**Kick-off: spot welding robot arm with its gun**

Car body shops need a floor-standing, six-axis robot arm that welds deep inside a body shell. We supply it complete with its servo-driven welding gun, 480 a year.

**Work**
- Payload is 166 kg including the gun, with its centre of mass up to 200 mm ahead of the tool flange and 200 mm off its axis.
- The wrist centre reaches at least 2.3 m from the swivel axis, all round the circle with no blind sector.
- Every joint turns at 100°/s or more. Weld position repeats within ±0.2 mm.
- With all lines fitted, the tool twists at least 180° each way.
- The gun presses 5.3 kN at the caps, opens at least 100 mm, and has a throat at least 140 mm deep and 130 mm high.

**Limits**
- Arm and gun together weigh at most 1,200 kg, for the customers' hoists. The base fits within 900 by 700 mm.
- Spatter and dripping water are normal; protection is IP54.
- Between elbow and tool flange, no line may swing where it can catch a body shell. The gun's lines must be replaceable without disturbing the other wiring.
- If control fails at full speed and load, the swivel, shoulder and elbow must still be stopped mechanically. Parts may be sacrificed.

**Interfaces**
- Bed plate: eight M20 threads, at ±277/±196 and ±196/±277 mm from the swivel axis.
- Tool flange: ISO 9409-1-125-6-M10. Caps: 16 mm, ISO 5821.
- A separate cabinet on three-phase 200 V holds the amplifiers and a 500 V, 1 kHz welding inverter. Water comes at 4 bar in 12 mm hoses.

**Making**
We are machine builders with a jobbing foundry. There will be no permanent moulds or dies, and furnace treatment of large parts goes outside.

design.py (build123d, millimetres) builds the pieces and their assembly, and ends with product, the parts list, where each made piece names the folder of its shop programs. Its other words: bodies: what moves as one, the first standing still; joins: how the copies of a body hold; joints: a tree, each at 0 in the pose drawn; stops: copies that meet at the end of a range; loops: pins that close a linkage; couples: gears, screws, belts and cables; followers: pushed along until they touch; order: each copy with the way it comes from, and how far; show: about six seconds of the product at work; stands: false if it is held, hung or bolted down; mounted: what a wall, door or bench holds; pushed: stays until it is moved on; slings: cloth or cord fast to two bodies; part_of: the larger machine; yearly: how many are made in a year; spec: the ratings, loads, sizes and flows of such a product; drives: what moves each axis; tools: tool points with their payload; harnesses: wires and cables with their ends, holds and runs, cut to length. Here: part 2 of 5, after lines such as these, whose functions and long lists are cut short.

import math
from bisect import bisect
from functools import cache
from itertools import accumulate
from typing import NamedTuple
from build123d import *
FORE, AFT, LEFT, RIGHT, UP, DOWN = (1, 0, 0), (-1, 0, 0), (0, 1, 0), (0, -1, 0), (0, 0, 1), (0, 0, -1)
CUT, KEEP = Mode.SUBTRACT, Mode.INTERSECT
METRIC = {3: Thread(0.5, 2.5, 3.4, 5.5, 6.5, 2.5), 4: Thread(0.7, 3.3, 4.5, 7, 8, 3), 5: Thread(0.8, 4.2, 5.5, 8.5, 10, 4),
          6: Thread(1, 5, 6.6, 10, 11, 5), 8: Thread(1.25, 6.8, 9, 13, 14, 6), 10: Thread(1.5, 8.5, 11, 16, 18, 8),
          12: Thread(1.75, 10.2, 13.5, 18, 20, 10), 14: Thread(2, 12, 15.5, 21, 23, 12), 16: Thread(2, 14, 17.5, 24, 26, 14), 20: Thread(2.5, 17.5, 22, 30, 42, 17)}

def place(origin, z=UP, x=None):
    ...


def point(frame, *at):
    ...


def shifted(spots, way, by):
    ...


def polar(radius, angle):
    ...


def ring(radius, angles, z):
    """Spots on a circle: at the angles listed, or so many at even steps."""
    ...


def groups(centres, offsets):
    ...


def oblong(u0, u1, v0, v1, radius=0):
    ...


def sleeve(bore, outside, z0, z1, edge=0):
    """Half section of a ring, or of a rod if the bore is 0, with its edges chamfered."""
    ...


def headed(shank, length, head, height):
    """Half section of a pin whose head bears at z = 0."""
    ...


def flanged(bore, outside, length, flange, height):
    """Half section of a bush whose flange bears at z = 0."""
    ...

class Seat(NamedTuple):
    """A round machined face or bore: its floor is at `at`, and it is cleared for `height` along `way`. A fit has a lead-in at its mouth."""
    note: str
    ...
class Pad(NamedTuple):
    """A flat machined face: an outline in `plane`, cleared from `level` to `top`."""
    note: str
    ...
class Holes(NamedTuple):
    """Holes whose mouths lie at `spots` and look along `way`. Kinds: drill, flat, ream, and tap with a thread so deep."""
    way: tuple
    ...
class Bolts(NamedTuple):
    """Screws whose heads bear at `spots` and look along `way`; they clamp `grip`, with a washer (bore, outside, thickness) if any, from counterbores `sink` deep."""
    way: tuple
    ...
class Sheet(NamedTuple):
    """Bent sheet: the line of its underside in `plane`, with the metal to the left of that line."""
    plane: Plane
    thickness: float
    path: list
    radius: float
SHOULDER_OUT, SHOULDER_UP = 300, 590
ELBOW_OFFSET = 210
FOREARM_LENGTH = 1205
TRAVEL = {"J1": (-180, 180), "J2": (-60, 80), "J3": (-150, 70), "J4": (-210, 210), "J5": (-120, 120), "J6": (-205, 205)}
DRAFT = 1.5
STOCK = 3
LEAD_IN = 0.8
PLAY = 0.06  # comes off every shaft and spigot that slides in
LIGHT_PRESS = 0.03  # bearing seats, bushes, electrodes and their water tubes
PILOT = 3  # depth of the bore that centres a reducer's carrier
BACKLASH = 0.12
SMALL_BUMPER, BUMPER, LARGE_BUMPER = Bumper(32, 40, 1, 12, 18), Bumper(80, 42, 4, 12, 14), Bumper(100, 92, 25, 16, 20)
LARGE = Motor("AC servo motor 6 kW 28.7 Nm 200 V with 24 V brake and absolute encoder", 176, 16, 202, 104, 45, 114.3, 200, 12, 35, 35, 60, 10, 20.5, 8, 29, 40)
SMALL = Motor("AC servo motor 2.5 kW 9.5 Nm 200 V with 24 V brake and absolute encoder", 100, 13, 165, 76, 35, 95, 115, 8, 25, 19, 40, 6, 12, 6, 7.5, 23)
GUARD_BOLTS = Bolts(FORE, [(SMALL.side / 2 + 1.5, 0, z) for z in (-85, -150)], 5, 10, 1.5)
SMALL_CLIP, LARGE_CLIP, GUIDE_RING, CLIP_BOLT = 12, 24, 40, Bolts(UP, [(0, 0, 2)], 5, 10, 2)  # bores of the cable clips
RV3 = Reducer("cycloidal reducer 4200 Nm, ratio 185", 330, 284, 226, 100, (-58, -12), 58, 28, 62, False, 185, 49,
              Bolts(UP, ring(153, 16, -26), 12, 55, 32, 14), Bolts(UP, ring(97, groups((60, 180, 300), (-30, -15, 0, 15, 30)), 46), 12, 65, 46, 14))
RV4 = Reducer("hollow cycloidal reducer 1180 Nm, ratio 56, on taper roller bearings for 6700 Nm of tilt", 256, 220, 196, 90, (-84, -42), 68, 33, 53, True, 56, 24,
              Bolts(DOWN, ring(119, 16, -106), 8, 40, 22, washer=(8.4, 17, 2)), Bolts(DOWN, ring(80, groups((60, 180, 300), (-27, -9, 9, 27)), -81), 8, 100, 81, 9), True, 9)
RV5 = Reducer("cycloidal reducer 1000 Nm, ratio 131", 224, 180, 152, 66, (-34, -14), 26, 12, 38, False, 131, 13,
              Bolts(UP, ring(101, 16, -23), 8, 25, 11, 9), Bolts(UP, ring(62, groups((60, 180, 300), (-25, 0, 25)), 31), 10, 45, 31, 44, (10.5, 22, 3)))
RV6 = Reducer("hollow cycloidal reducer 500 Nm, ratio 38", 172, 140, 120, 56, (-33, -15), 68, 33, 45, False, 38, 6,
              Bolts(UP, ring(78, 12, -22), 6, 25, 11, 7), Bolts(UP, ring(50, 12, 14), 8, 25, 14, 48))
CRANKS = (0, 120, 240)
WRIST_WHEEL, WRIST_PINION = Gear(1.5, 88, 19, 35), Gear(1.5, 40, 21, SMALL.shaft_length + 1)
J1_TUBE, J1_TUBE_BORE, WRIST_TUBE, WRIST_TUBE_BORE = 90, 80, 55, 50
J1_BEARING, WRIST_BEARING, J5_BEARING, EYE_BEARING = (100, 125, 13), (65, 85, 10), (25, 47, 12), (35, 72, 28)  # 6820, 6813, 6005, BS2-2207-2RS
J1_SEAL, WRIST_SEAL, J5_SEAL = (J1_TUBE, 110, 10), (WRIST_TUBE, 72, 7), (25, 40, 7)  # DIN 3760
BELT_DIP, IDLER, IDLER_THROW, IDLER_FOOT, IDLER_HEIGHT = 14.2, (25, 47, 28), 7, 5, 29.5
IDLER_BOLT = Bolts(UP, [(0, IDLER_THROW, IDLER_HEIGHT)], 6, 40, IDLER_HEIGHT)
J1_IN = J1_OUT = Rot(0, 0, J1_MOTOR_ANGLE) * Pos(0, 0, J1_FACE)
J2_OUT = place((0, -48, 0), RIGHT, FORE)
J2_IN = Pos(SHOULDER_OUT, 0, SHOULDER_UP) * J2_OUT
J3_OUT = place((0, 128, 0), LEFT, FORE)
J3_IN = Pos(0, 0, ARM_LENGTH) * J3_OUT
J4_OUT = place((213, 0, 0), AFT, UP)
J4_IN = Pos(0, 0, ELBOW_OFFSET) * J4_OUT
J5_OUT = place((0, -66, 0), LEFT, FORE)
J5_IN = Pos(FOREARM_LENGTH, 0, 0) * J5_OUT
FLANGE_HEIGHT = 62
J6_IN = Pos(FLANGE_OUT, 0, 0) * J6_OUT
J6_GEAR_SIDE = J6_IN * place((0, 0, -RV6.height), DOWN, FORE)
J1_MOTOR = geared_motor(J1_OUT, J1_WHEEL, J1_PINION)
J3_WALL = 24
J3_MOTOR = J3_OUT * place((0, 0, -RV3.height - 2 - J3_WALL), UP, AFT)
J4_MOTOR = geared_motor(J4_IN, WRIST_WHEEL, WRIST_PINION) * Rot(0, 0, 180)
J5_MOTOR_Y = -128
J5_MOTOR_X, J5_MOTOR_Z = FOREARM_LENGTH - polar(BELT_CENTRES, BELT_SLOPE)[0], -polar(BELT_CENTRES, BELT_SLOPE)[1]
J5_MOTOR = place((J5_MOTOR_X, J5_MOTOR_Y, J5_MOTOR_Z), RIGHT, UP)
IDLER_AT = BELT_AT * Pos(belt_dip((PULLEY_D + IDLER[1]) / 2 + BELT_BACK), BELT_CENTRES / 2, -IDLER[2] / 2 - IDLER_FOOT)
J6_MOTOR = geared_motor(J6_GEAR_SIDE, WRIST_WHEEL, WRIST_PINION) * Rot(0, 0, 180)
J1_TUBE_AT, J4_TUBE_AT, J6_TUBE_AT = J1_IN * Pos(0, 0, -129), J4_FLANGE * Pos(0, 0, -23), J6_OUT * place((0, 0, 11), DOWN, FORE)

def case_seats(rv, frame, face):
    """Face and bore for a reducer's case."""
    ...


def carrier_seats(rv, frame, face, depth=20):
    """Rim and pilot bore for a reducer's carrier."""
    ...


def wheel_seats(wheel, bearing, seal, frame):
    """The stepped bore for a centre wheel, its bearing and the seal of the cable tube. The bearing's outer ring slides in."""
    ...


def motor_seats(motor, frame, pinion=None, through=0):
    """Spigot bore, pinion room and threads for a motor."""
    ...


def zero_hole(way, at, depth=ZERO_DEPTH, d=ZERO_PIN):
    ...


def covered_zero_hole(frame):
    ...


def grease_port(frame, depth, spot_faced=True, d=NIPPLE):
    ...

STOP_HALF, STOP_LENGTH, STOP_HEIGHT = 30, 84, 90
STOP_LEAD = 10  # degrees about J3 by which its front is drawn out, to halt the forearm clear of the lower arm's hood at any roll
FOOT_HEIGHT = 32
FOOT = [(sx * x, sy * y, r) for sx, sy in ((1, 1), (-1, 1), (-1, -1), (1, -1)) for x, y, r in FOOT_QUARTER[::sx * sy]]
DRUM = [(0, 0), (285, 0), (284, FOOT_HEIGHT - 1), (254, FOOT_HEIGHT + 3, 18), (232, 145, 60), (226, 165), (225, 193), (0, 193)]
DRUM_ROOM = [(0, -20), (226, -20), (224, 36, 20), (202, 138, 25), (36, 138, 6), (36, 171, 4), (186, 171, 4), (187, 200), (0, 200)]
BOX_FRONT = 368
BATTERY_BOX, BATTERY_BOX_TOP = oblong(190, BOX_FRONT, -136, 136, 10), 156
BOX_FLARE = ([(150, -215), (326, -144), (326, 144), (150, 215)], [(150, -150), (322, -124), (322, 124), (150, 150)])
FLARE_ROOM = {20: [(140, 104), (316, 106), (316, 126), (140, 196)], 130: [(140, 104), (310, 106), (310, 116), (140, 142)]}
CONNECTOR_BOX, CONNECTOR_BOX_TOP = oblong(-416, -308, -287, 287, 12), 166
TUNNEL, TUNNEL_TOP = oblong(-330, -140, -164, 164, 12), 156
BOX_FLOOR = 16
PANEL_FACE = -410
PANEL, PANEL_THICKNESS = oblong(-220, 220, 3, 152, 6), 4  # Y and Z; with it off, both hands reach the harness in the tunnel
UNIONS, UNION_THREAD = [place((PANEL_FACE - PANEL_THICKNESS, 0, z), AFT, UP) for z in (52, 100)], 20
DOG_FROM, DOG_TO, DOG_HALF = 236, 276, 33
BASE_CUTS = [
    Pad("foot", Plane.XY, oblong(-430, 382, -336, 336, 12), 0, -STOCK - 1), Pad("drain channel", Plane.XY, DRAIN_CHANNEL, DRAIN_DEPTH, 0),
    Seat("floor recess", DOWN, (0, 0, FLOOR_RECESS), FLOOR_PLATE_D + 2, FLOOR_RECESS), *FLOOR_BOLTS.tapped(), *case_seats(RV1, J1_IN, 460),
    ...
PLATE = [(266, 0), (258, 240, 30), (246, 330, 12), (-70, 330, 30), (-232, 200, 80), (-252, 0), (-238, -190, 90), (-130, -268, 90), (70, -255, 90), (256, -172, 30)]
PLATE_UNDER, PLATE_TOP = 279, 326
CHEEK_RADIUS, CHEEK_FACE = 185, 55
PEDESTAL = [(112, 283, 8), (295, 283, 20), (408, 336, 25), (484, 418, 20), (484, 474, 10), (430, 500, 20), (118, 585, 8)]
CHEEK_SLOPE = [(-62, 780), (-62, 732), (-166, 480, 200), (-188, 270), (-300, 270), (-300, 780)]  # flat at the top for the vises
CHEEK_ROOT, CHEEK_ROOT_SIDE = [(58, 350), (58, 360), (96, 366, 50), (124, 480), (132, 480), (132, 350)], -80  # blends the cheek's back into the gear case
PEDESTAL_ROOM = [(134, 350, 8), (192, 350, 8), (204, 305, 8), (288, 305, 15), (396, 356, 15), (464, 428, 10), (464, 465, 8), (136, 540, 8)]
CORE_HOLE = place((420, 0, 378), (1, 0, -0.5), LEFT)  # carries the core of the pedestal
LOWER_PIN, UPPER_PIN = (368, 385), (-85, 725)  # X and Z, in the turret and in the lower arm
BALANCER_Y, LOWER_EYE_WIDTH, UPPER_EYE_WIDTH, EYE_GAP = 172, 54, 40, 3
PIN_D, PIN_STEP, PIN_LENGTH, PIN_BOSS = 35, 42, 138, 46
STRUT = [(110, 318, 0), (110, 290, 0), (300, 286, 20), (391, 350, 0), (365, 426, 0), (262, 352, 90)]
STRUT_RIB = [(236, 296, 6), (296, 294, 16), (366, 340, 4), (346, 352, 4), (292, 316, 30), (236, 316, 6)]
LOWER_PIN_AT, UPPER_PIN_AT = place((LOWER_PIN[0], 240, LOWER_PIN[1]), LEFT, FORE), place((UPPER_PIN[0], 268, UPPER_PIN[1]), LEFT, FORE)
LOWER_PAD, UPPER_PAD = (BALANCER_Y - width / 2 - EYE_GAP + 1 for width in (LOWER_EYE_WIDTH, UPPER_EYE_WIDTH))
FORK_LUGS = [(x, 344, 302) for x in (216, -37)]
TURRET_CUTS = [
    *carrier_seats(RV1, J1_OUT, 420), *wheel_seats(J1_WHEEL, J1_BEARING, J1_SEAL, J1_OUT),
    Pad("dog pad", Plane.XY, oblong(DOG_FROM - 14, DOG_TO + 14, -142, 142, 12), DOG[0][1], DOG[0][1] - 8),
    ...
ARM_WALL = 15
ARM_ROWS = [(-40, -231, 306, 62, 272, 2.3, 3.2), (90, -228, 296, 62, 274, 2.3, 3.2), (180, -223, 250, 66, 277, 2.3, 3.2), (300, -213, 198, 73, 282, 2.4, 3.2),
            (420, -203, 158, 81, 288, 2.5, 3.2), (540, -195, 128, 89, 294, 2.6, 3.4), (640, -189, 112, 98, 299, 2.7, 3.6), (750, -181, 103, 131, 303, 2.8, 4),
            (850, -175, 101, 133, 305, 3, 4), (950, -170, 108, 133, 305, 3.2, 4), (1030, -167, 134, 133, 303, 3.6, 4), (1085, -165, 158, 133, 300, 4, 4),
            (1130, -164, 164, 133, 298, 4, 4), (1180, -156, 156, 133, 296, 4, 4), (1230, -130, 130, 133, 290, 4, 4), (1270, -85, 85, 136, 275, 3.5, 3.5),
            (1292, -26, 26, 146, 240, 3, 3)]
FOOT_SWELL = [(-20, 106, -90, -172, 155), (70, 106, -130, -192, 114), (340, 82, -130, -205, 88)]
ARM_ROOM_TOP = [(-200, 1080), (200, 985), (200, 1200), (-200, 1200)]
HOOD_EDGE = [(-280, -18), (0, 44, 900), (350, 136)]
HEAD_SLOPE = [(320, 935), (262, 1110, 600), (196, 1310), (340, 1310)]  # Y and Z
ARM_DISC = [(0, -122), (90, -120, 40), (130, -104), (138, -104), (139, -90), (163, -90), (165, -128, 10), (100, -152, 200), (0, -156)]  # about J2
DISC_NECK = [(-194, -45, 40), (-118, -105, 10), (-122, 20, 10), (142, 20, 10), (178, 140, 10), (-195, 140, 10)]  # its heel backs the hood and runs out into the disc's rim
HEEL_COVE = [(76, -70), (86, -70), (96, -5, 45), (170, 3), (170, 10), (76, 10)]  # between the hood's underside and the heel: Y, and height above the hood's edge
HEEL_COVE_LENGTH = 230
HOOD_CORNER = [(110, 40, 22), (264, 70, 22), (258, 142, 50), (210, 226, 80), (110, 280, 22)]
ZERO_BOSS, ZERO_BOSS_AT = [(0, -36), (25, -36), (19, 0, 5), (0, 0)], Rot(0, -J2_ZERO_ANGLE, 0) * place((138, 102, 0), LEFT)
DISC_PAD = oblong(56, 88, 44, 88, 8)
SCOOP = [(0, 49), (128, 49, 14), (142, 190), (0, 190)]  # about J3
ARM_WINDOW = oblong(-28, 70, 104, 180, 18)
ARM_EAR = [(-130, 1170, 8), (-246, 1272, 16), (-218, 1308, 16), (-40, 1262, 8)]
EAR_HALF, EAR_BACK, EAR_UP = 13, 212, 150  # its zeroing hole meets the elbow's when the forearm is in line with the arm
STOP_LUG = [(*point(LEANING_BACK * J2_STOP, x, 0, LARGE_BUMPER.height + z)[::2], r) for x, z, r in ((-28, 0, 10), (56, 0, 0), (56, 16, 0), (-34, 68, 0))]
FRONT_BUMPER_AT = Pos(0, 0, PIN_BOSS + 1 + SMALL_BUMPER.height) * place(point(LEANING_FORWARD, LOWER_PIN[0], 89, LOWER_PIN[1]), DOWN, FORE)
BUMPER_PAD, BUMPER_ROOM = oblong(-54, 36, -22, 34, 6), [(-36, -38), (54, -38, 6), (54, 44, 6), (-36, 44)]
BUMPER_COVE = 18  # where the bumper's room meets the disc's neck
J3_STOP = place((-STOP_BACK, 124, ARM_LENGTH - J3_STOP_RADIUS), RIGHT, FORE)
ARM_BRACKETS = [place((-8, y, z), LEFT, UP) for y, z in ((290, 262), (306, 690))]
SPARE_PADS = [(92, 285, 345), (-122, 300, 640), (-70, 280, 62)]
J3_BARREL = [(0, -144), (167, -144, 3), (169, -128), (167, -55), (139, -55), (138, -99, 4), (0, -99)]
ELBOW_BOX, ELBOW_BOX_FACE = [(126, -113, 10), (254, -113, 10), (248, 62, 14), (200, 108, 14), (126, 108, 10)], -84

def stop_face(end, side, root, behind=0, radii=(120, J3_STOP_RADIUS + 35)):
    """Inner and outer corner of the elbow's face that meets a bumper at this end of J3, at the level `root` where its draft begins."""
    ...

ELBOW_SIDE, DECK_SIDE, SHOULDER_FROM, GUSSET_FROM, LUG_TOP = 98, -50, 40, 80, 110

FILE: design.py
ELBOW_SHOULDER = [*stop_face(TRAVEL["J3"][0], -1, SHOULDER_FROM), (215, 200, 4), (215, 110, 4)]
# Lugs widen both stop faces for the bumpers; the front one rings the lifting eye
ELBOW_LUGS = [[*stop_face(TRAVEL["J3"][1] + STOP_LEAD, 1, GUSSET_FROM, 1.5, (168, 246)), (242, 88, 14), (150, 88, 10)],
              [*stop_face(TRAVEL["J3"][0], -1, GUSSET_FROM, 1.5, (180, 246)), *stop_face(TRAVEL["J3"][0], -1, GUSSET_FROM, 26, (180, 234))[::-1]]]
NECK_ROOM, DECK_ROOM = oblong(116, 162, 106, 146, 18), [(40, 153, 4), (140, 153, 8), (140, 104, 8), (106, 104, 20)]
GUSSET = [(24, 170, 6), (215, 110, 6), (215, 282, 6), (150, 272, 30), (-16, 256, 16)]
J3_ROOM = [(0, -200), (131, -200), (129, -143), (160, -143), (164, -20), (0, -20)]
PINION_COWL = [(152, 250, 4), (248, 250, 4), (248, 352, 8), (220, 352, 3), (220, 366, 4), (152, 366, 4)]
LIFTING_EYE = (200, 56)
EYE_HOLE = Holes(LEFT, [(LIFTING_EYE[0], 31, LIFTING_EYE[1])], 25, 25)
ELBOW_COVER_BOLTS = Bolts(RIGHT, [(x, ELBOW_BOX_FACE - 3, z) for x, z in ((137, -102), (244, -102), (239, 56), (137, 92))], 5, 12, 3)
ELBOW_TOP = 362
ELBOW_HOOD, HOOD_FROM, HOOD_TO = Sheet(Plane.YZ, 5, [(-112, 322), (-72, ELBOW_TOP), (58, ELBOW_TOP), (92, 328), (92, 302)], 6), 60, 262
HOOD_TOP = ELBOW_TOP + ELBOW_HOOD.thickness
WRIST_TIE_Y = -215
CABLE_ARM, CABLE_ARM_X = Sheet(Plane.YZ, 8, [(WRIST_TIE_Y - 12, HOOD_TOP), (203, HOOD_TOP), (316, 248), (316, 180)], 10), 72
PLUG_PLATE = Sheet(Plane.YZ, PANEL_THICKNESS, [(-43, HOOD_TOP + 98), (-43, HOOD_TOP), (36, HOOD_TOP)], 4)  # here the wrist's harness parts from the arm's
# X, height over the hood and thread of each bulkhead coupling; a socket spanner fits on each nut, and fingers between the plugs
COUPLINGS = {"welding": (240, 40, 40), "J5 power": (80, 40, 25), "J6 power": (130, 40, 25), "Gun power": (180, 40, 25),
             "J5 encoder": (30, 80, 16), "J6 encoder": (68, 80, 16), "Gun encoder": (106, 80, 16), "feed": (200, 80, UNION_THREAD), "return": (154, 80, UNION_THREAD)}
COUPLING_AT = {name: place((x, PLUG_PLATE.path[0][0], HOOD_TOP + z), RIGHT, UP) for name, (x, z, _) in COUPLINGS.items()}
HOOD_BOLTS = Bolts(UP, [(196, y, HOOD_TOP + PLUG_PLATE.thickness) for y in (-22, 22)], 8, 20, ELBOW_HOOD.thickness + PLUG_PLATE.thickness)
CABLE_ARM_BOLTS = Bolts(UP, [(CABLE_ARM_X + 4, y, HOOD_TOP + CABLE_ARM.thickness) for y in (-40, -4, 32)], 5, 14, CABLE_ARM.thickness)
J4_CLIP = place(point(J4_MOTOR, SMALL.side / 2, 0, GUARD_BOLTS.spots[1][2]), UP, RIGHT)
HOOD_THREADS = CABLE_ARM_BOLTS.tapped()
ELBOW_NIPPLE = J4_IN * place((-40, -116, 14), RIGHT)
J3_DRAIN = J3_OUT * place((-131, 0, J3_BARREL[0][1]), DOWN)
ELBOW_ZERO = place((200, 131, ELBOW_OFFSET), LEFT, FORE)
ELBOW_CUTS = [
    Seat("room for the reducer", UP, (0, 0, RV3.flange[0] + 12), RV3.outer + 6, 40).moved(J3_OUT), *case_seats(RV3, J3_OUT, RV3.outer + 6),
    Pad("box rim", Plane.XZ, oblong(112, 272, -126, 112, 12), -ELBOW_BOX_FACE, STOCK + 1 - ELBOW_BOX_FACE),
    Seat("J3 motor face", DOWN, (0, 0, 0), 244, 20).moved(J3_MOTOR), *motor_seats(LARGE, J3_MOTOR, through=J3_WALL),
    Seat("J4 rim", DOWN, (0, 0, RV4.flange[1] + 2), RV4.outer + 8, 10).moved(J4_IN), *carrier_seats(RV4, J4_IN, RV4.body + 6, 42), *wheel_seats(WRIST_WHEEL, WRIST_BEARING, WRIST_SEAL, J4_IN),
    Seat("J4 motor face", DOWN, (0, 0, 0), 138, 6).moved(J4_MOTOR), *motor_seats(SMALL, J4_MOTOR, WRIST_PINION),
    *RV3.case_bolts.moved(J3_OUT).tapped(), *RV4.carrier_bolts.moved(J4_IN).tapped(), *ELBOW_COVER_BOLTS.tapped(),
    Pad("hood pad", Plane.YZ, oblong(-75, 75, ELBOW_TOP, ELBOW_TOP + 26, 12), 222, 148), *HOOD_BOLTS.tapped(), EYE_HOLE,
    Holes(LEFT, [(x, ELBOW_SIDE, z) for x in (28, 76) for z in (200, 238)], 8, 13, "tap", 10),  # for the user's valves
    zero_hole(LEFT, (EAR_UP, ELBOW_SIDE, EAR_BACK)), *covered_zero_hole(ELBOW_ZERO),
    *grease_port(ELBOW_NIPPLE, 64), *grease_port(J3_DRAIN, 44, False)]

# ---------------------------------------------------------------- forearm

FOREARM_WALL = 12
# length, right and left, bottom and top, fullness of the upper and the lower half
FOREARM_ROWS = [(310, -121, 121, -121, 121, 2, 2), (350, -107, 107, -107, 107, 2, 2), (400, -98, 98, -98, 98, 2, 2), (460, -96, 95, -95, 97, 2, 2),
                (560, -98, 100, -100, 101, 2, 2.1), (660, -114, 105, -108, 107, 2.1, 2.5), (760, -152, 108, -118, 109, 2.2, 3.2), (860, -172, 108, -124, 106, 2.4, 4),
                (1000, -175, 108, -114, 99, 2.6, 4), (1110, -172, 108, -106, 98, 2.8, 3.4), (1215, -164, 108, -106, 106, 2.8, 2.8)]
# Beyond the motor an inner wall follows the pocket, and closes the section against torsion
FOREARM_ROOM = [(326, 200), (326, J5_MOTOR_Y + STOCK), (960, J5_MOTOR_Y + STOCK), (990, -134, 20), (1068, -134, 10), (1068, -110, 10), (862, -40, 400), (724, 48, 100), (650, 200)]
MOTOR_WINDOW = [(738, -96, 56), (946, -96, 34), (946, 64, 66), (738, 64, 80)]  # X and Z
FOREARM_TIE = Pos(690, 8, -20)  # just inside the window, the motors' harness is tied to the finger of a bar across the forearm
FLANGE_NECK, FLANGE_BACK, RELIEF_WIDTH = 220, RV4.flange[0] - 20, 20  # the relief for the heads and washers of the J4 case screws
POCKET = [(698, 150), (742, 62, 100), (870, -18, 400), (1075, -97, 200), (1340, -97), (1340, 150)]  # X and Y
NOSE = [(0, -28), (112, -28), (112, -62, 22), (62, -104, 20), (0, -104)]  # about J5
BELT_FACE, BELT_FLOOR = -190, -154  # the belt case lies on the far side
BELT_CASE = [(800, 0), (803, -100, 30), (930, -102, 200), (1270, -56, 52), (1272, 0), (1270, 64, 56), (803, 30, 26)]
BELT_ROOM = [(818, -85, 18), (925, -86, 200), (1254, -42, 40), (1254, 48, 42), (818, 15, 18)]
BELT_COVER_BOLTS = Bolts(RIGHT, [(x, BELT_FACE - 2, z) for x, z in ((810, -32), (930, -93), (1100, -70), (1263, 2), (1100, 44), (930, 31))], 5, 12, 2)
J5_GUARD = Sheet(Plane.XY, 1.5, [(J5_MOTOR_X - 116, 82), (J5_MOTOR_X + 34, 82), (J5_MOTOR_X + 50, 66), (J5_MOTOR_X + 50, -56)], 2)
J5_GUARD_BOLTS = GUARD_BOLTS.moved(J5_MOTOR * Rot(0, 0, -90))
RING_AT, J5_CLIP = (place(point(J5_MOTOR, SMALL.side / 2, 0, z), UP, AFT) for _, _, z in GUARD_BOLTS.spots)
J5_BEARING_AT = J5_IN * Pos(0, 0, -RV5.height - 2 - J5_BEARING[2])
J5_MOTOR_THREADS = Holes(UP, ring(SMALL.pitch_circle / 2, 4, J5_MOTOR_Y - BELT_FACE), SMALL.screw, J5_MOTOR_Y - BELT_FACE + 10, "tap", J5_MOTOR_Y - BELT_FACE + 6).moved(J5_MOTOR)
FOREARM_NIPPLE = J5_IN * place((82, 0, -85), DOWN)
J4_DRAIN, FOREARM_ZERO = place((310, 0, -137), DOWN, FORE), place((364, 107.5, 0), LEFT, FORE)
FOREARM_CUTS = [
    *case_seats(RV4, J4_OUT, RV4.outer + 8), Seat("tube seat", UP, (0, 0, 0), WRIST_TUBE, 15, True).moved(J4_TUBE_AT), Seat("cable hole", UP, (0, 0, -8), WRIST_TUBE_BORE + 1, 8).moved(J4_TUBE_AT),
    *case_seats(RV5, J5_IN, RV5.outer + 12), Seat("bearing seat", UP, (0, 0, 0), J5_BEARING[1] - LIGHT_PRESS / 2, J5_BEARING[2], True).moved(J5_BEARING_AT),
    Seat("seal seat", UP, (0, 0, -10), J5_SEAL[1], 10, True).moved(J5_BEARING_AT),
    Seat("J5 motor face", DOWN, (0, 0, 0), 138, 6).moved(J5_MOTOR),
    Pad("belt case rim", Plane.XZ, oblong(786, 1286, -114, 78, 12), -BELT_FACE, STOCK + 1 - BELT_FACE),
    Seat("motor spigot", UP, (0, 0, -1), SMALL.spigot, J5_MOTOR_Y - BELT_FACE + 1).moved(J5_MOTOR), J5_MOTOR_THREADS,
    *RV4.case_bolts.moved(J4_OUT).clear(), *RV5.case_bolts.moved(J5_IN).tapped(), *BELT_COVER_BOLTS.tapped(), *grease_port(FOREARM_NIPPLE, 18),
    *grease_port(J4_DRAIN, 54, False), Holes(AFT, [(-5, 0, -49)], 5, 4).moved(J4_DRAIN),
    Seat("idler face", UP, (0, IDLER_THROW, 0), 46, 4).moved(IDLER_AT), *IDLER_BOLT.moved(IDLER_AT).tapped(),
    *covered_zero_hole(FOREARM_ZERO), zero_hole(UP, (FOREARM_LENGTH, -110, RV5.outer / 2))]

# ---------------------------------------------------------------- wrist and tool flange

WRIST_DISC = [(0, -6), (102, -6), (102, 39, 14), (76, 42), (0, 42)]  # about J5; the whole load hangs on it
J6_BARREL = [(0, -30), (86, -30), (87, -100, 30), (74, -117, 8), (0, -117)]
J6_ROOM = [(0, -15), (66, -15), (65, -91), (24, -91), (24, -140), (0, -140)]
WRIST_ROWS = [(-10, -64, -30, -92, 92, 5, 5), (40, -65, -18, -92, 92, 4, 4), (80, -68, 8, -86, 86, 3, 3), (110, -69, 40, -83, 83, 2.5, 2.5), (150, -72, 70, -80, 80, 2.1, 2.1)]
TROUGH = [(0, 10), (22, 10, 12), (25, 60, 100), (36, 111, 5), (0, 111)]
MOTOR_BLOCK = [(111, 30, 8), (172, 30, 8), (172, 150, 22), (111, 150, 4)]
J6_GUARD = Sheet(Plane.YZ, 1.5, [(116, 68), (146, 38), (146, -40), (128, -58), (84, -58)], 2)
J6_GUARD_BOLTS = GUARD_BOLTS.moved(J6_MOTOR)
J6_CLIP = place(point(J6_MOTOR, -SMALL.side / 2, 0, GUARD_BOLTS.spots[0][2]), RIGHT, AFT)
WRIST_NIPPLE = place((158, 0, -86.6), DOWN)
J5_DRAIN = J5_OUT * Pos(*polar(RV5.grease_ways, CRANKS[1]), WRIST_DISC[-1][1])
WRIST_CUTS = [
    *carrier_seats(RV5, J5_OUT, 216), *case_seats(RV6, J6_IN, RV6.outer + 8), *wheel_seats(WRIST_WHEEL, WRIST_BEARING, WRIST_SEAL, J6_GEAR_SIDE),
    Seat("J6 motor face", DOWN, (0, 0, 0), 160, 24).moved(J6_MOTOR), *motor_seats(SMALL, J6_MOTOR, WRIST_PINION),
    *RV5.carrier_bolts.moved(J5_OUT).clear(), *RV6.case_bolts.moved(J6_IN).tapped(), *grease_port(WRIST_NIPPLE, 22, False), *grease_port(J5_DRAIN, WRIST_DISC[-1][1] + 1, False),
    zero_hole(UP, (0, -61, WRIST_DISC[1][0])), zero_hole(UP, (185, 0, 86.5))]

# Tool face to ISO 9409-1-125-6-M10
ISO_CIRCLE, ISO_BORE, ISO_OUTSIDE, ISO_DOWEL = 125, 80, 160, 10
FLANGE_RING = 14
FLANGE_SECTION = [(RV6.carrier / 2 + LEAD_IN, -PILOT), (73, -PILOT), (75, -1), (75, FLANGE_HEIGHT - FLANGE_RING), (ISO_OUTSIDE / 2, FLANGE_HEIGHT - 10),
                  (ISO_OUTSIDE / 2, FLANGE_HEIGHT - 1), (ISO_OUTSIDE / 2 - 1, FLANGE_HEIGHT), (ISO_BORE / 2 + LEAD_IN, FLANGE_HEIGHT), (ISO_BORE / 2, FLANGE_HEIGHT - LEAD_IN),
                  (ISO_BORE / 2, 14), (27, 14), (25.5, 12.5), (25.5, 11), (WRIST_TUBE / 2, 11), (WRIST_TUBE / 2, LEAD_IN), (WRIST_TUBE / 2 + LEAD_IN, 0),
                  (RV6.carrier / 2, 0), (RV6.carrier / 2, LEAD_IN - PILOT)]
ADAPTER_HEIGHT = 18
TOOL_FACE = place((0, 0, 0), FORE, LEFT)
TOOL_BOLTS = Bolts(UP, ring(ISO_CIRCLE / 2, 6, 7), 10, 20, 7, ADAPTER_HEIGHT - 7)
DOWEL_ANGLE = 0
DOWEL_SPOT, SPARE_TOOL_SPOTS = ring(ISO_CIRCLE / 2, [DOWEL_ANGLE], 0), ring(ISO_CIRCLE / 2, groups([DOWEL_ANGLE], (60, 120, 240, 300)), TOOL_BOLTS.grip)
FLANGE_WINDOW = oblong(-34, 34, 14, FLANGE_HEIGHT - FLANGE_RING, 11)
J6_DRAIN = Rot(0, 0, CRANKS[1]) * place((75.5, 0, 8), FORE, UP)
FLANGE_CUTS = [Pad("cable window", Plane.YZ, FLANGE_WINDOW, 18, 76), Pad("cable window", Plane.YZ, FLANGE_WINDOW, -18, -76), *RV6.carrier_bolts.clear(),
               *TOOL_BOLTS._replace(spots=TOOL_BOLTS.spots + SPARE_TOOL_SPOTS).moved(Pos(0, 0, FLANGE_HEIGHT)).tapped(FLANGE_RING),
               Holes(UP, ring(ISO_CIRCLE / 2, (DOWEL_ANGLE, DOWEL_ANGLE + 180), FLANGE_HEIGHT), ISO_DOWEL, 10, "ream"), zero_hole(LEFT, (0, 75, 24)),
               *grease_port(J6_DRAIN, 24, False), Holes(DOWN, ring(RV6.grease_ways, [CRANKS[1]], 0), 5, 7)]

# ---------------------------------------------------------------- gun: X runs from the flange to the caps, Z toward the moving arm

ADAPTER_SECTION = [(0, -6), (ISO_BORE / 2 - 1, -6), ((ISO_BORE - PLAY) / 2, -5), ((ISO_BORE - PLAY) / 2, 0), (76, 0), (76, ADAPTER_HEIGHT - 1), (75, ADAPTER_HEIGHT), (0, ADAPTER_HEIGHT)]
GUN_HALF, SIDE_PLATE, LEVER_HALF, LEVER_PLATE, INSULATION = 52, 15, 24, 20, 2
PIVOT, PIVOT_D, PIVOT_BUSH = (337, 120), 25, 30
TRUNNION, TRUNNION_D, DRIVE_SLOPE, DRIVE_LENGTH, DRIVE_STROKE, SCREW_LEAD = (118, -10), 25, 13, 195, 52, 5  # stroke and lead
DRIVE_AT = place((TRUNNION[0], 0, TRUNNION[1]), UP, LEFT) * Rot(DRIVE_SLOPE, 0, 0)
ROD_PIN, ROD_PIN_D = point(DRIVE_AT, 0, 0, DRIVE_LENGTH)[::2], 16
DRIVE_BACK = -122
DRIVE_HALF, TRUNNION_BUSH, ROD_BUSH = 32.5, (TRUNNION_D, 28, 12), (ROD_PIN_D, 18, 20)  # bore, outside and width of the bushes
GUN_MOTOR_AT = DRIVE_AT * Pos(0, 0, DRIVE_BACK)
WELD_LINE, FIXED_ARM_Z, MOVING_ARM_Z = 745, -110, 82
GUN_ARM_D, GUN_ARM_FROM, GUN_ARM_LENGTH, NOSE_HALF, NOSE_FROM, NOSE_END = 38, 512, 248, 33, 442, 580
CAP_D, CAP_LENGTH, CAP_BORE, CAP_TAPER, SHANK_PLUG = 16, 20, 12, 1 / 10, 14  # cap and its taper to ISO 5821
CAP_GAP = 2  # to the shank's shoulder: the cap wedges on its taper, and a puller gets under it
TIP_FORCE = 5300
SHANK_LENGTH = (MOVING_ARM_Z - FIXED_ARM_Z - GUN_ARM_D) / 2 + 2 - CAP_LENGTH
SHANK_SECTION = [(4, -10), (SHANK_PLUG / 2 - 0.5, -10), ((SHANK_PLUG + LIGHT_PRESS) / 2, -9), ((SHANK_PLUG + LIGHT_PRESS) / 2, 0), (8.5, 0), (8.5, 18), (CAP_D / 2, SHANK_LENGTH - CAP_GAP),
                 *[((CAP_BORE + LIGHT_PRESS - CAP_TAPER * z) / 2, SHANK_LENGTH + z) for z in (-CAP_GAP, 8)], (4, SHANK_LENGTH + 8)]
CAP_SECTION = [(CAP_BORE / 2, 0), (CAP_D / 2, 0), (CAP_D / 2, CAP_LENGTH, 5), (0, CAP_LENGTH), (0, 10), ((CAP_BORE - 10 * CAP_TAPER) / 2, 10)]
GUN_ARM_SECTION = sleeve(0, GUN_ARM_D - 0.04, 0, GUN_ARM_LENGTH, 1.5)
SHANK_AT = place((GUN_ARM_D / 2 - 2, 0, WELD_LINE - GUN_ARM_FROM), FORE)
GUN_ARM_CUTS = [Holes(DOWN, [(0, 0, 0)], 20, 237, "tap", 24), Holes(UP, [(0, 0, 2)], 18, 2, "flat").moved(SHANK_AT), Holes(UP, [(0, 0, 0)], SHANK_PLUG, 14, "ream").moved(SHANK_AT)]
GUN_ARMS = [place((GUN_ARM_FROM, 0, FIXED_ARM_Z), FORE, UP), place((GUN_ARM_FROM, 0, MOVING_ARM_Z), FORE, DOWN)]


def both_sides(spots, half, *sizes):
    """Screws along Y into both sides of the gun."""
    return [Bolts(way, [(x, half * way[1], z) for x, z in spots], *sizes) for way in (LEFT, RIGHT)]


def through_gun(spots, y, d, depth, kind="drill"):
    return Holes(LEFT, [(x, y, z) for x, z in spots], d, depth, kind)


OUTER_HALF, LEVER_OUTER = GUN_HALF + SIDE_PLATE, LEVER_HALF + LEVER_PLATE
FIXED_SPOTS, MOVING_SPOTS = [(343, -45), (389, -50), (378, -103), (418, -103)], [(372, 168), (412, 160), (416, 98)]
# Steel pins through holder and plates carry the moment of the tip force; the insulating bushes round their ends bear 30 MPa at most
HOLDER_PIN_D, SLEEVE_D, HOLDER_WASHER = 18, 21, (10.5, 28, 4)
FIXED_PIN, MOVING_PIN = (sleeve(0, HOLDER_PIN_D - 0.03, -half, half, 0.5) for half in (OUTER_HALF, LEVER_OUTER))
FIXED_SLEEVE, MOVING_SLEEVE = (flanged(HOLDER_PIN_D, SLEEVE_D - 0.03, plate + INSULATION - 0.5, HOLDER_WASHER[1], INSULATION) for plate in (SIDE_PLATE, LEVER_PLATE))
HOLDER_STACK = INSULATION + HOLDER_WASHER[2]
# The gun comes off its adapter as a unit: four screws above and below the yoke's cheeks hold it, and two dowels clock it
YOKE_FOOT, YOKE_FOOT_HALF, YOKE_HALF = 18, 60, 40
YOKE_BOLTS = Bolts(FORE, [(ADAPTER_HEIGHT + YOKE_FOOT, y, z) for y in (-42, 42) for z in (-50, 50)], 10, 35, YOKE_FOOT)
YOKE_DOWELS = [(ADAPTER_HEIGHT, y, 0) for y in (-38, 38)]
SIDE_BOLTS = both_sides([(x, z) for x in (34, 76) for z in (-26, 24)], OUTER_HALF - 8, 8, 25, SIDE_PLATE - 8, 8)
TRANSFORMER_BOLTS = both_sides([(200, -38), (268, -44)], OUTER_HALF, 8, 30, SIDE_PLATE)
FIXED_BOLTS = both_sides(FIXED_SPOTS, OUTER_HALF + HOLDER_STACK, 10, 20, HOLDER_STACK)
MOVING_BOLTS = both_sides(MOVING_SPOTS, LEVER_OUTER + HOLDER_STACK, 10, 20, HOLDER_STACK)
TRUNNIONS = [place((TRUNNION[0], OUTER_HALF * way[1], TRUNNION[1]), way, FORE) for way in (LEFT, RIGHT)]
PIVOT_PIN_AT, ROD_PIN_AT = place((PIVOT[0], OUTER_HALF, PIVOT[1]), LEFT, FORE), place((ROD_PIN[0], LEVER_OUTER, ROD_PIN[1]), LEFT, FORE)
TRUNNION_SECTION, ROD_PIN_SECTION, PIVOT_PIN_SECTION = headed(TRUNNION_D - PLAY, 46, 50, 4), headed(ROD_PIN_D - PLAY, 2 * LEVER_OUTER, 42, 4), headed(PIVOT_D - PLAY, 2 * OUTER_HALF, 50, 4)
KEEPER_BOLTS, PIVOT_BOLTS = Bolts(UP, ring(15, 2, 4), 5, 12, 4), Bolts(UP, ring(19, 2, 4), 5, 12, 4)
YOKE = [(ADAPTER_HEIGHT, -GUN_HALF), (160, -GUN_HALF, 4), (160, -33, 2), (48, -33, 11), (48, 33, 11), (160, 33, 2), (160, GUN_HALF, 4), (ADAPTER_HEIGHT, GUN_HALF)]
YOKE_CUTS = [*[Pad("cheeks", Plane.XY, oblong(ADAPTER_HEIGHT + YOKE_FOOT, 176, -70, 70, 12), side * YOKE_HALF, side * YOKE_FOOT_HALF) for side in (-1, 1)], Holes(AFT, YOKE_DOWELS, ISO_DOWEL, 12, "ream"),
             *YOKE_BOLTS.clear(), *[h for b in SIDE_BOLTS for h in b.tapped(19)], through_gun([TRUNNION], GUN_HALF, TRUNNION_D, 2 * GUN_HALF, "ream")]
ADAPTER_CUTS = [*TOOL_BOLTS.clear(), *YOKE_BOLTS.moved(TOOL_FACE.inverse()).tapped(ADAPTER_HEIGHT), Holes(UP, shifted(DOWEL_SPOT, UP, ADAPTER_HEIGHT), ISO_DOWEL, ADAPTER_HEIGHT, "ream"),
                Holes(FORE, YOKE_DOWELS, ISO_DOWEL, 13, "ream").moved(TOOL_FACE.inverse())]
SIDE_OUTLINE = [(ADAPTER_HEIGHT, 38, 2), (ADAPTER_HEIGHT, -56, 2), (120, -68, 200), (200, -88, 100), (305, -88, 60), (398, -132, 24), (440, -110, 16), (402, -24, 40),
                (398, 44, 60), (368, 151, 30), (306, 151, 30), (308, 66, 40), (262, 16, 45), (196, 18, 25), (164, 38, 20)]
CLIPS = [place((128, OUTER_HALF * way[1], 26), way, FORE if way == LEFT else AFT) for way in (LEFT, RIGHT)]  # motor cables; welding cables and hoses
MANIFOLD, MANIFOLD_HEIGHT, MANIFOLD_AT = oblong(-26, 26, -18, 18, 4), 20, (316, 0)  # feed and return lie one on the other on the right side plate
MANIFOLDS = [place((MANIFOLD_AT[0], -OUTER_HALF - k * MANIFOLD_HEIGHT, MANIFOLD_AT[1]), RIGHT, FORE) for k in (0, 1)]
MANIFOLD_PORTS = {name: ((MANIFOLD[2][0] * way[0], MANIFOLD[2][1] * way[1], MANIFOLD_HEIGHT / 2), way) for name, way in (("main", AFT), ("Transformer", RIGHT), ("Fixed arm", FORE), ("Moving arm", LEFT))}
MANIFOLD_BOLTS = both_sides([(MANIFOLD_AT[0] + 16 * side, MANIFOLD_AT[1] + 11 * side) for side in (-1, 1)], OUTER_HALF + 2 * MANIFOLD_HEIGHT, 5, 50, 2 * MANIFOLD_HEIGHT)
SIDE_CUTS = [*SIDE_BOLTS[0].clear(), *CLIP_BOLT.moved(CLIPS[0]).tapped(), *TRANSFORMER_BOLTS[0].clear(), through_gun(FIXED_SPOTS, OUTER_HALF, SLEEVE_D, SIDE_PLATE, "ream"),
             through_gun([TRUNNION], OUTER_HALF, TRUNNION_D, SIDE_PLATE, "ream"), through_gun([PIVOT], OUTER_HALF, PIVOT_D, SIDE_PLATE, "ream"),
             *[h for at in (TRUNNIONS[0], PIVOT_PIN_AT) for h in PIVOT_BOLTS.moved(at).tapped(SIDE_PLATE)], *MANIFOLD_BOLTS[0].tapped(SIDE_PLATE)]
LEVER_OUTLINE = [(136, 154, 22), (196, 156, 16), (236, 146, 14), (240, 76, 20), (435, 78, 12), (435, 182, 20), (310, 214, 150), (138, 216, 32)]
LEVER_DISH = (252, 122)
LEVER_CUTS = [*[Seat("dish", way, (LEVER_DISH[0], y, LEVER_DISH[1]), 116, 4) for way, y in ((LEFT, LEVER_OUTER - 4), (RIGHT, LEVER_HALF + 4))],
              through_gun(MOVING_SPOTS, LEVER_OUTER, SLEEVE_D, LEVER_PLATE, "ream"), through_gun([PIVOT], LEVER_OUTER, PIVOT_BUSH, LEVER_PLATE, "ream"),
              through_gun([ROD_PIN], LEVER_OUTER, ROD_PIN_D, LEVER_PLATE, "ream"), *KEEPER_BOLTS.moved(ROD_PIN_AT).tapped(LEVER_PLATE)]
TERMINAL_FACE, SHUNT_FACE = 31, 187  # the tongues of the holders lie between the plates
FIXED_TONGUE = [(424, -62, 20), (416, TERMINAL_FACE, 12), (325, TERMINAL_FACE, 3), (325, -96, 8), (398, -131, 30)]
MOVING_TONGUE = [(462, 118, 30), (426, SHUNT_FACE, 12), (354, SHUNT_FACE, 3), (354, 84, 8), (410, 70, 30)]
FIXED_SHIM = [(327, -28, 6), (327, -95, 8), (398, -129, 16), (438, -110, 14), (402, -28, 8)]
MOVING_SHIM = [(356, 184, 5), (356, 85, 5), (434, 80, 8), (434, 168, 8), (418, 184, 5)]
SLIT, SLIT_FROM, SLIT_BELOW, SLIT_SAW = 2, 540, 16, 80
BUS_BAR, BUS_THICKNESS = oblong(270, 376, -25, 25, 6), 10
BUS_BOLTS = [Bolts(UP, [(x, y, TERMINAL_FACE + BUS_THICKNESS) for y in (-12, 12)], 8, 25, BUS_THICKNESS) for x in (288, 358)]
SHUNT = Sheet(Plane.XZ, 12, [(215, 56), (215, 204), (305, 204), (350, SHUNT_FACE), (408, SHUNT_FACE)], 40)
SHUNT_BOLTS = [Bolts(AFT, [(203, 0, z) for z in (70, 96)], 8, 25, 12), Bolts(UP, [(392, y, SHUNT_FACE + 12) for y in (-9, 9)], 8, 25, 12)]


def shim_holes(spots):
    return through_gun(spots, INSULATION, SLEEVE_D + 0.5, INSULATION)


def pin_holes(spots, half):
    return through_gun(spots, half, HOLDER_PIN_D, 2 * half, "ream")


def pin_threads(section):
    head = max(z for _, z in section) + HOLDER_STACK
    return [h for way in (UP, DOWN) for h in FIXED_BOLTS[0]._replace(way=way, spots=[(0, 0, way[2] * head)]).tapped()]


def holder_outline(tongue, z):
    return [(468, z - 40, 30), (NOSE_END, z - 40, 3), (NOSE_END, z + 30, 3), (490, z + 32, 30), *tongue]


def clamp_bolts(z):
    return Bolts(LEFT, [(x, NOSE_HALF - 9, z - 30) for x in (NOSE_END - 34, NOSE_END - 12)], 8, 45, NOSE_HALF - 9 + SLIT / 2, 9)


def holder_cuts(z):
    """Arm bore, window for the water head, and clamp screws."""
    window = oblong(GUN_ARM_FROM - 42, GUN_ARM_FROM + 8, z - 12, z + 12, 9)
    return [Pad("window", Plane.XZ, window, 0.5, -NOSE_HALF), Pad("window", Plane.XZ, window, -0.5, NOSE_HALF),
            Seat("arm bore", FORE, (GUN_ARM_FROM, 0, z), GUN_ARM_D, NOSE_END - GUN_ARM_FROM), *clamp_bolts(z).clear(), *clamp_bolts(z).tapped()]

FIXED_HOLDER_CUTS = [*[Pad("nose", Plane.XZ, oblong(NOSE_FROM, NOSE_END + 15, -170, -45, 12), s * NOSE_HALF, s * (GUN_HALF - INSULATION)) for s in (-1, 1)],
                     *holder_cuts(FIXED_ARM_Z), pin_holes(FIXED_SPOTS, GUN_HALF - INSULATION), *BUS_BOLTS[1].tapped()]
MOVING_HOLDER_CUTS = [*[Pad("tongue", Plane.XZ, oblong(338, NOSE_FROM - 6, 36, 204, 12), s * (LEVER_HALF - INSULATION), s * NOSE_HALF) for s in (-1, 1)],
                      *holder_cuts(MOVING_ARM_Z), pin_holes(MOVING_SPOTS, LEVER_HALF - INSULATION), Holes(UP, [(530, 0, MOVING_ARM_Z + 32)], 8, 19, "tap", 17), *SHUNT_BOLTS[1].tapped()]


# ---------------------------------------------------------------- sketches and features

def outline_wire(corners):
    """A closed line through corners (u, v) or (u, v, radius), in the XY plane."""
    spots, turns = [Vector(*c[:2]) for c in corners], []
    for k, (corner, at) in enumerate(zip(corners, spots)):
        radius = corner[2] if len(corner) > 2 else 0
        back, on = (spots[k - 1] - at).normalized(), (spots[(k + 1) % len(spots)] - at).normalized()
        half = math.radians(back.get_angle(on)) / 2
        turns.append([at + back * (radius / math.tan(half)), at + (back + on).normalized() * (radius / math.sin(half) - radius), at + on * (radius / math.tan(half))] if radius else [at])
    edges = []
    for turn, following in zip(turns, turns[1:] + turns[:1]):
        if len(turn) == 3:
            edges.append(Edge.make_three_point_arc(*turn))
        if (following[0] - turn[-1]).length > 1e-6:
            edges.append(Edge.make_line(turn[-1], following[0]))
    return Wire(edges)


def sketch(corners, plane=Plane.XY, level=0):
    return Face(outline_wire(corners)).moved(plane.offset(level).location)


def slab(corners, z0, z1, plane=Plane.XY, taper=0, mode=Mode.ADD):
    """An outline extruded from z0 to z1; with a taper it narrows on the way."""
    face, way = sketch(corners, plane, z0), plane.z_dir * math.copysign(1, z1 - z0)
    if face.normal_at().dot(way) < 0:
        face = sketch(corners[::-1], plane, z0)
    return extrude(face, abs(z1 - z0), dir=way, taper=taper, mode=mode)


def across(corners, y0, y1, taper=0, mode=Mode.ADD):
    """An outline in X and Z, extruded from y0 to y1."""
    return slab(corners, -y0, -y1, Plane.XZ, taper, mode)


def turned(section, frame=Location(), mode=Mode.ADD, angle=360):
    """A half section (radius, z) revolved about the frame's Z axis."""
    return revolve(sketch(section, Plane.XZ).moved(frame), Axis(frame.position, Plane(frame).z_dir), angle, mode=mode)


def along_y(x, z):
    return place((x, 0, z), LEFT, FORE)


def bent(sheet, z0, z1):
    """Sheet bent along its line, from z0 to z1 wide."""
    spots = [Vector(*p) for p in sheet.path]
    ways = [(b - a).normalized() for a, b in zip(spots, spots[1:])]
    under, over = [], []
    for at, a, b in zip(spots, ways[:1] + ways, ways + ways[-1:]):
        turn = a.cross(b).Z
        far = at + Vector(0, 0, 1).cross(a + b) * (sheet.thickness / (1 + a.dot(b)))
        under.append((at.X, at.Y, (abs(turn) > 1e-9) * (sheet.radius + sheet.thickness * (turn > 0))))
        over.append((far.X, far.Y, (abs(turn) > 1e-9) * (sheet.radius + sheet.thickness * (turn < 0))))
    return slab(under + over[::-1], z0, z1, sheet.plane)


def cutters(cut):
    if isinstance(cut, Pad):
        return [slab(cut.outline, cut.level, cut.top, cut.plane, mode=Mode.PRIVATE)]
    r = cut.d / 2
    if isinstance(cut, Seat):
        mouth = [(r, cut.height - LEAD_IN), (r + LEAD_IN, cut.height)] if cut.fit else [(r, cut.height)]
        return [turned([(0, 0), (r, 0), *mouth, (0, cut.height)], place(cut.at, cut.way), Mode.PRIVATE)]
    core = METRIC[cut.d].tap_drill / 2 if cut.kind == "tap" else r
    wall = [(r, -cut.thread), (core, -cut.thread)] if cut.kind == "tap" else []
    hole = turned([(0, 0), (r, 0), *wall, (core, -cut.depth), (0, -cut.depth)], mode=Mode.PRIVATE)
    return [hole.moved(place(spot, cut.way)) for spot in cut.spots]


def machined(cuts):
    """Cuts the seats and pads, then the holes."""
    for kinds in ((Seat, Pad), Holes):
        if tools := [tool for cut in cuts if isinstance(cut, kinds) for tool in cutters(cut)]:
            add(tools, mode=CUT)


def full_section(x, y0, y1, z0, z1, above, below, mid):
    """A rounded section across X, widest at height mid, with draft to both sides. Fullness 2 is an ellipse, 6 nearly square."""
    y, half, edges = (y0 + y1) / 2, (y1 - y0) / 2, []
    for high, power in ((z1 - mid, above), (z0 - mid, below)):
        lean = math.tan(math.radians(2 * DRAFT)) * min(abs(high), half)
        turns = [k * math.pi / 400 for k in range(401)]
        rise = [math.sin(t) ** (2 / power) if 0 < k < 400 else 0 for k, t in enumerate(turns)]
        fine = [Vector(x, y + (half - lean * r) * math.copysign(abs(math.cos(t)) ** (2 / power), math.cos(t)), mid + high * r) for t, r in zip(turns, rise)]
        run = [0, *accumulate((b - a).length for a, b in zip(fine, fine[1:]))]
        spots = [(bisect(run, s := run[-1] * k / 12) - 1, s) for k in range(1, 12)]
        points = [fine[0], *(fine[i] + (fine[i + 1] - fine[i]) * ((s - run[i]) / (run[i + 1] - run[i])) for i, s in spots), fine[-1]]
        ways = [Vector(0, -lean, way * high).normalized() * (run[-1] / 12) for way in (1, -1)]
        edges.append(Edge.make_spline(points, ways, parameters=list(range(13)), scale=False))
    return Wire(edges)


def evened(rows, count):
    """So many rows at even steps, on curves that pass through the given ones without overshoot."""
    steps = [math.hypot(b[0] - a[0], max(abs(v - u) for u, v in zip(a[1:5], b[1:5]))) for a, b in zip(rows, rows[1:])]
    rates = [[(v - u) / h for u, v in zip(a, b)] for a, b, h in zip(rows, rows[1:], steps)]
    slopes = [rates[0], *([2 * p * q / (p + q) if p * q > 0 else 0 for p, q in zip(a, b)] for a, b in zip(rates, rates[1:])), rates[-1]]
    for i in range(count):
        s, k = i * sum(steps) / (count - 1), 0
        while k < len(steps) - 1 and s > steps[k]:
            s, k = s - steps[k], k + 1
        t, h = s / steps[k], steps[k]
        yield [(1 + 2 * t) * (1 - t) ** 2 * a + t * (1 - t) ** 2 * h * p + t * t * (3 - 2 * t) * b + t * t * (t - 1) * h * q for a, b, p, q in zip(rows[k], rows[k + 1], slopes[k], slopes[k + 1])]


def flowing(rows, count, mid=0, wall=0, plane=Plane.XY):
    """A smooth loft along X through rows (x, y0, y1, z0, z1, fullness above, fullness below); with a wall, the room inside it."""
    rows = [(x, y0 + wall, y1 - wall, z0 + wall, z1 - wall, *fullness) for x, y0, y1, z0, z1, *fullness in rows]
    return loft([Face(full_section(*row, mid)).moved(plane.location) for row in evened(rows, count)])


def toothed(gear, start):
    """The outline of an involute gear of 20 degrees, with its first tooth `start` pitches from X."""
    pitch = gear.module * gear.teeth / 2
    base, root = pitch * math.cos(math.radians(20)), pitch - 1.25 * gear.module

    def involute(radius):
        angle = math.acos(min(base / radius, 1))
        return math.tan(angle) - angle

    def flank(k, side, radius):
        half = (math.pi * gear.module - 2 * BACKLASH) / (4 * pitch) + involute(pitch) - involute(radius)
        return polar(radius, (k + start) * 360 / gear.teeth + side * math.degrees(half))

    edges = []
    for k in range(gear.teeth):
        edges += [Edge.make_three_point_arc(*(flank(k, -1, r) for r in (root, pitch, gear.tip))), Edge.make_line(flank(k, -1, gear.tip), flank(k, 1, gear.tip)),
                  Edge.make_three_point_arc(*(flank(k, 1, r) for r in (gear.tip, pitch, root))), Edge.make_line(flank(k, 1, root), flank(k + 1, -1, root))]
    return Face(Wire(edges)).moved(Pos(0, 0, gear.z0))


def keyway(motor, z0, z1):
    slab(oblong(0, motor.key_top + 0.3, -motor.key / 2, motor.key / 2), z0, z1, mode=CUT)


def key(motor, z0, z1):
    slab(oblong(0, motor.key_top, PLAY / 2 - motor.key / 2, motor.key / 2 - PLAY / 2), z0, z1)


def ridged(corners, under, top):
    """A level plate that thins to both sides of Y = 0, where its mould parts."""
    fall = 400 * math.tan(math.radians(1))
    with BuildPart() as plate:
        slab(corners, under - 1, top + 1)
        slab([(0, under), (400, under + fall), (400, top - fall), (0, top), (-400, top - fall), (-400, under + fall)], -500, 500, Plane.YZ, mode=KEEP)
    return plate.part


def disc(radius, u=0, v=0):
    return oblong(u - radius, u + radius, v - radius, v + radius, radius)


def spacer_pad(level):
    return [(0, level - 4), (PIN_STEP / 2 - 0.4, level - 4), (PIN_STEP / 2 - 0.8, level + 2), (0, level + 2)]


# ---------------------------------------------------------------- castings: skin, cored room, then the machined features

@cache
def base_skin():
    with BuildPart() as skin:
        slab(FOOT, -STOCK, FOOT_HEIGHT, taper=2 * DRAFT)
        fillet(skin.edges().group_by(Axis.Z)[-1], 6)
        turned(DRUM)
        slab(BATTERY_BOX, -STOCK, BATTERY_BOX_TOP + STOCK, taper=DRAFT)
        across([(BOX_FRONT, BATTERY_BOX_TOP - 8), (BOX_FRONT, BATTERY_BOX_TOP + 8), (BOX_FRONT - 16, BATTERY_BOX_TOP + 8)], -150, 150, mode=CUT)  # room for the cover's bend
        loft([sketch(BOX_FLARE[0], level=FOOT_HEIGHT - 8), sketch(BOX_FLARE[1], level=BATTERY_BOX_TOP - 4)], ruled=True)
        slab(CONNECTOR_BOX, -STOCK, CONNECTOR_BOX_TOP + STOCK, taper=DRAFT)
        slab(TUNNEL, 0, TUNNEL_TOP + STOCK, taper=DRAFT)
    return skin.part


@cache
def base_room():
    with BuildPart() as room:
        turned(DRUM_ROOM)
        slab(oblong(260, 349, -94, 94, 12), BOX_FLOOR, 180)  # battery box
        slab(oblong(-80, 80, 24, 128, 15), 160, 270, Plane.YZ)  # way for the encoder cables
        for side in (-1, 1):
            loft([sketch([(x, side * y) for x, y in corners], level=z) for z, corners in FLARE_ROOM.items()], ruled=True)
        slab(oblong(-396, -326, -256, 256, 12), BOX_FLOOR, 190)  # connector box
        slab(oblong(-142, 142, BOX_FLOOR, 128, 8), -360, -130, Plane.YZ)  # cable tunnel
        slab(oblong(-192, 192, BOX_FLOOR, 134, 8), -430, -360, Plane.YZ)  # its mouth
        slab(oblong(-430, PANEL_FACE, -224, 224), -STOCK, 190)  # flat for the panel
    return room.part


def make_base():
    with BuildPart() as base:
        add(base_skin())
        add(base_room(), mode=CUT)
        machined(BASE_CUTS)
    return base.part


@cache
def turret_skin():
    axis, fork = along_y(SHOULDER_OUT, SHOULDER_UP), LOWER_EYE_WIDTH / 2 + EYE_GAP
    with BuildPart() as skin:
        turned([(0, -195), (CHEEK_RADIUS - 5, -195), (CHEEK_RADIUS, 0), (CHEEK_RADIUS - 2, CHEEK_FACE, 8), (0, CHEEK_FACE)], axis)
        across(PEDESTAL, 0, CHEEK_FACE, DRAFT)
        across(PEDESTAL, 0, -195, DRAFT)
        for side in (CHEEK_FACE, CHEEK_ROOT_SIDE):
            across(CHEEK_ROOT, 0, side, DRAFT)
        slab(CHEEK_SLOPE, 0, 600, Plane.YZ, mode=CUT)
        turned([(0, 0), (150, 0), (128, 35), (0, 35)], J2_IN)  # motor boss
        turned([(0, 35), (134, 35, 6), (140, 160), (0, 160)], J2_IN, CUT)  # motor well
        add(ridged(PLATE, PLATE_UNDER, PLATE_TOP))
        add(ridged(disc(182), 266, 339))  # bolt ring
        add(ridged(disc(48, *point(J1_MOTOR, 0, 0, 0)[:2]), 266, 300))  # closes the gear case under the pinion
        add(ridged([(14, 0), (19, 222, 48), (117, 222, 48), (122, 0)], 300, 355))  # stop pad
        add(ridged(disc(146), 300, 364))  # gear case
        add(ridged([(30, 0), (26, -246, 100), (-208, -252, 110), (-218, 0)], 300, 365))  # J1 motor boss
        add(ridged([(-232, 0), (-214, 200, 30), (-110, 275, 30), (-55, 225, 30), (-40, 0)], 300, 338))  # bracket pad
        add(ridged([(DOG_FROM - 7, 0), (DOG_FROM - 3, -128, 8), (DOG_TO + 3, -128, 8), (DOG_TO + 7, 0), (DOG_TO + 3, 128, 8), (DOG_FROM - 3, 128, 8)], 266, 312))
        turned([(0, 30), (PIN_BOSS + 2, 30), (PIN_BOSS - 1, BALANCER_Y - fork, 4), (0, BALANCER_Y - fork)], along_y(*LOWER_PIN))
        turned(spacer_pad(LOWER_PAD), along_y(*LOWER_PIN))
        turned([(0, BALANCER_Y + fork), (PIN_BOSS + 1, BALANCER_Y + fork), (PIN_BOSS, 243, 5), (0, 243)], along_y(*LOWER_PIN))
        across(STRUT, BALANCER_Y + fork, 236, DRAFT)
        across(STRUT_RIB, 230, 246, 2 * DRAFT)
        for x, y, z in FORK_LUGS:
            across(oblong(x - 24, x + 24, z - 17, z + 17, 4), 315, y, DRAFT)
    return skin.part


@cache
def turret_room():
    with BuildPart() as room:
        across(PEDESTAL_ROOM, -150, 36)
        turned(sleeve(0, 2 * CHEEK_RADIUS + 2, -200, 100), along_y(SHOULDER_OUT, SHOULDER_UP), CUT)
        turned(sleeve(0, PIN_D - 2 * STOCK, 30, BALANCER_Y), along_y(*LOWER_PIN))
        across(oblong(215, 335, 335, 390, 20), -215, -140)  # core hole on the right
        slab(oblong(-36, 36, -17, 17, 17), -15, 50, Plane(CORE_HOLE))  # core hole in front
        turned([(0, 50), (53, 50), (53, -PILOT), (146, -PILOT), (147, -26, 3), (167, -26, 4), (169, -120), (0, -120)], J2_IN)  # J2 reducer
        turned([(0, -25), (129, -25), (129, 50, 4), (43, 50), (43, 105), (0, 105)], J1_OUT)  # centre wheel
        slab([(176, -100, 6), (236, -66, 16), (256, 0, 60), (236, 66, 16), (176, 100, 6), (209, 32, 60), (209, -32, 60)], -10, 48, Plane(J1_OUT))  # under the J1 motor
    return room.part


def make_turret():
    with BuildPart() as turret:
        add(turret_skin())
        add(turret_room(), mode=CUT)
        machined(TURRET_CUTS)
    return turret.part


def hood_corner():
    with BuildPart() as corner:
        across(HOOD_CORNER, 125, 68, 16)
        fillet(corner.edges().group_by(Axis.Y)[0], 5)
    return corner.part


@cache
def lower_arm_skin():
    with BuildPart() as skin:
        flowing(ARM_ROWS, 40, BALANCER_Y, plane=Plane.ZX)
        slab(HEAD_SLOPE, -250, 250, Plane.YZ, mode=CUT)
        turned([(0, -PILOT - STOCK), (150, -PILOT - STOCK), (153, 30), (0, 30)], J3_IN)
        turned(SCOOP, J3_IN, CUT)
        turned([(0, STOCK), (52, STOCK, 8), (80, 45), (0, 45)], UPPER_PIN_AT, CUT)
        for side in (-EAR_HALF, EAR_HALF):
            across(ARM_EAR, BALANCER_Y, BALANCER_Y + side, 2 * DRAFT)
            across(STOP_LUG, BALANCER_Y, BALANCER_Y + 3 * side, DRAFT)
        add(hood_corner())
        for at in ARM_BRACKETS:
            slab(oblong(-72, 72, 28, 68, 12), -28, STOCK, Plane(at), 2 * DRAFT)
        slab(oblong(-STOP_HALF - 6, STOP_HALF + 6, -STOP_LENGTH / 2 - 6, STOP_LENGTH / 2 + 6, 10), -16, STOCK, Plane(J3_STOP), 2 * DRAFT)
        for x, y, z in SPARE_PADS:
            across(oblong(x - 40, x + 40, z - 13, z + 13, 10), y - 50, y, 2 * DRAFT)
    return skin.part


@cache
def lower_arm_disc():
    with BuildPart() as plate:
        turned(ARM_DISC, J2_OUT)
        across(DISC_NECK, 94, 60, 2 * DRAFT)
        turned(ZERO_BOSS, ZERO_BOSS_AT)
        across(DISC_PAD, 92, 105, 10)
    return plate.part


def below_hood():
    start, bend = (Vector(x, 0, z) for x, z, *_ in HOOD_EDGE[:2])
    with BuildPart() as below:
        across([*HOOD_EDGE, (350, -215), (-280, -215)], 30, 300)
        slab(HEEL_COVE, 0, HEEL_COVE_LENGTH, Plane(start, LEFT, bend - start), mode=CUT)
    return below.part


def bumper_room():
    with BuildPart() as room:
        slab(BUMPER_ROOM, 0, SMALL_BUMPER.height + 10, Plane(FRONT_BUMPER_AT))
        fillet(room.edges().group_by(Axis.Z)[-1].sort_by(Axis.X)[0], BUMPER_COVE)
    return room.part


@cache
def lower_arm_room():
    """The hollow for the balancer, with all that lies below the hood's edge."""
    fork = UPPER_EYE_WIDTH / 2 + EYE_GAP
    with BuildPart() as room:
        flowing(ARM_ROWS[:13], 30, BALANCER_Y, ARM_WALL, Plane.ZX)
        across(ARM_ROOM_TOP, 100, 320, mode=CUT)
        loft([sketch([(-250, 60), (300, 60), (300, flat), (knee, flat, 150), (x, y, 50), (x - 45, 220), (-260, 220)], level=z) for z, flat, knee, x, y in FOOT_SWELL], ruled=True, mode=CUT)
        turned([(0, 0), (142, 0), (158, 190), (0, 190)], J3_IN, CUT)  # the wall of the scoop
        turned([(0, 90), (46, 90), (34, BALANCER_Y - fork), (0, BALANCER_Y - fork)], along_y(*UPPER_PIN), CUT)
        turned(spacer_pad(UPPER_PAD), along_y(*UPPER_PIN), CUT)
        turned([(0, BALANCER_Y + fork), (35, BALANCER_Y + fork), (40, 252, 8), (64, 254), (111, 320), (0, 320)], along_y(*UPPER_PIN), CUT)
        slab(BUMPER_PAD, -36, SMALL_BUMPER.height, Plane(FRONT_BUMPER_AT), mode=CUT)
        across(ARM_WINDOW, 225, 310, DRAFT)
        add([bumper_room(), below_hood()])
        add(lower_arm_disc(), mode=CUT)
    return room.part
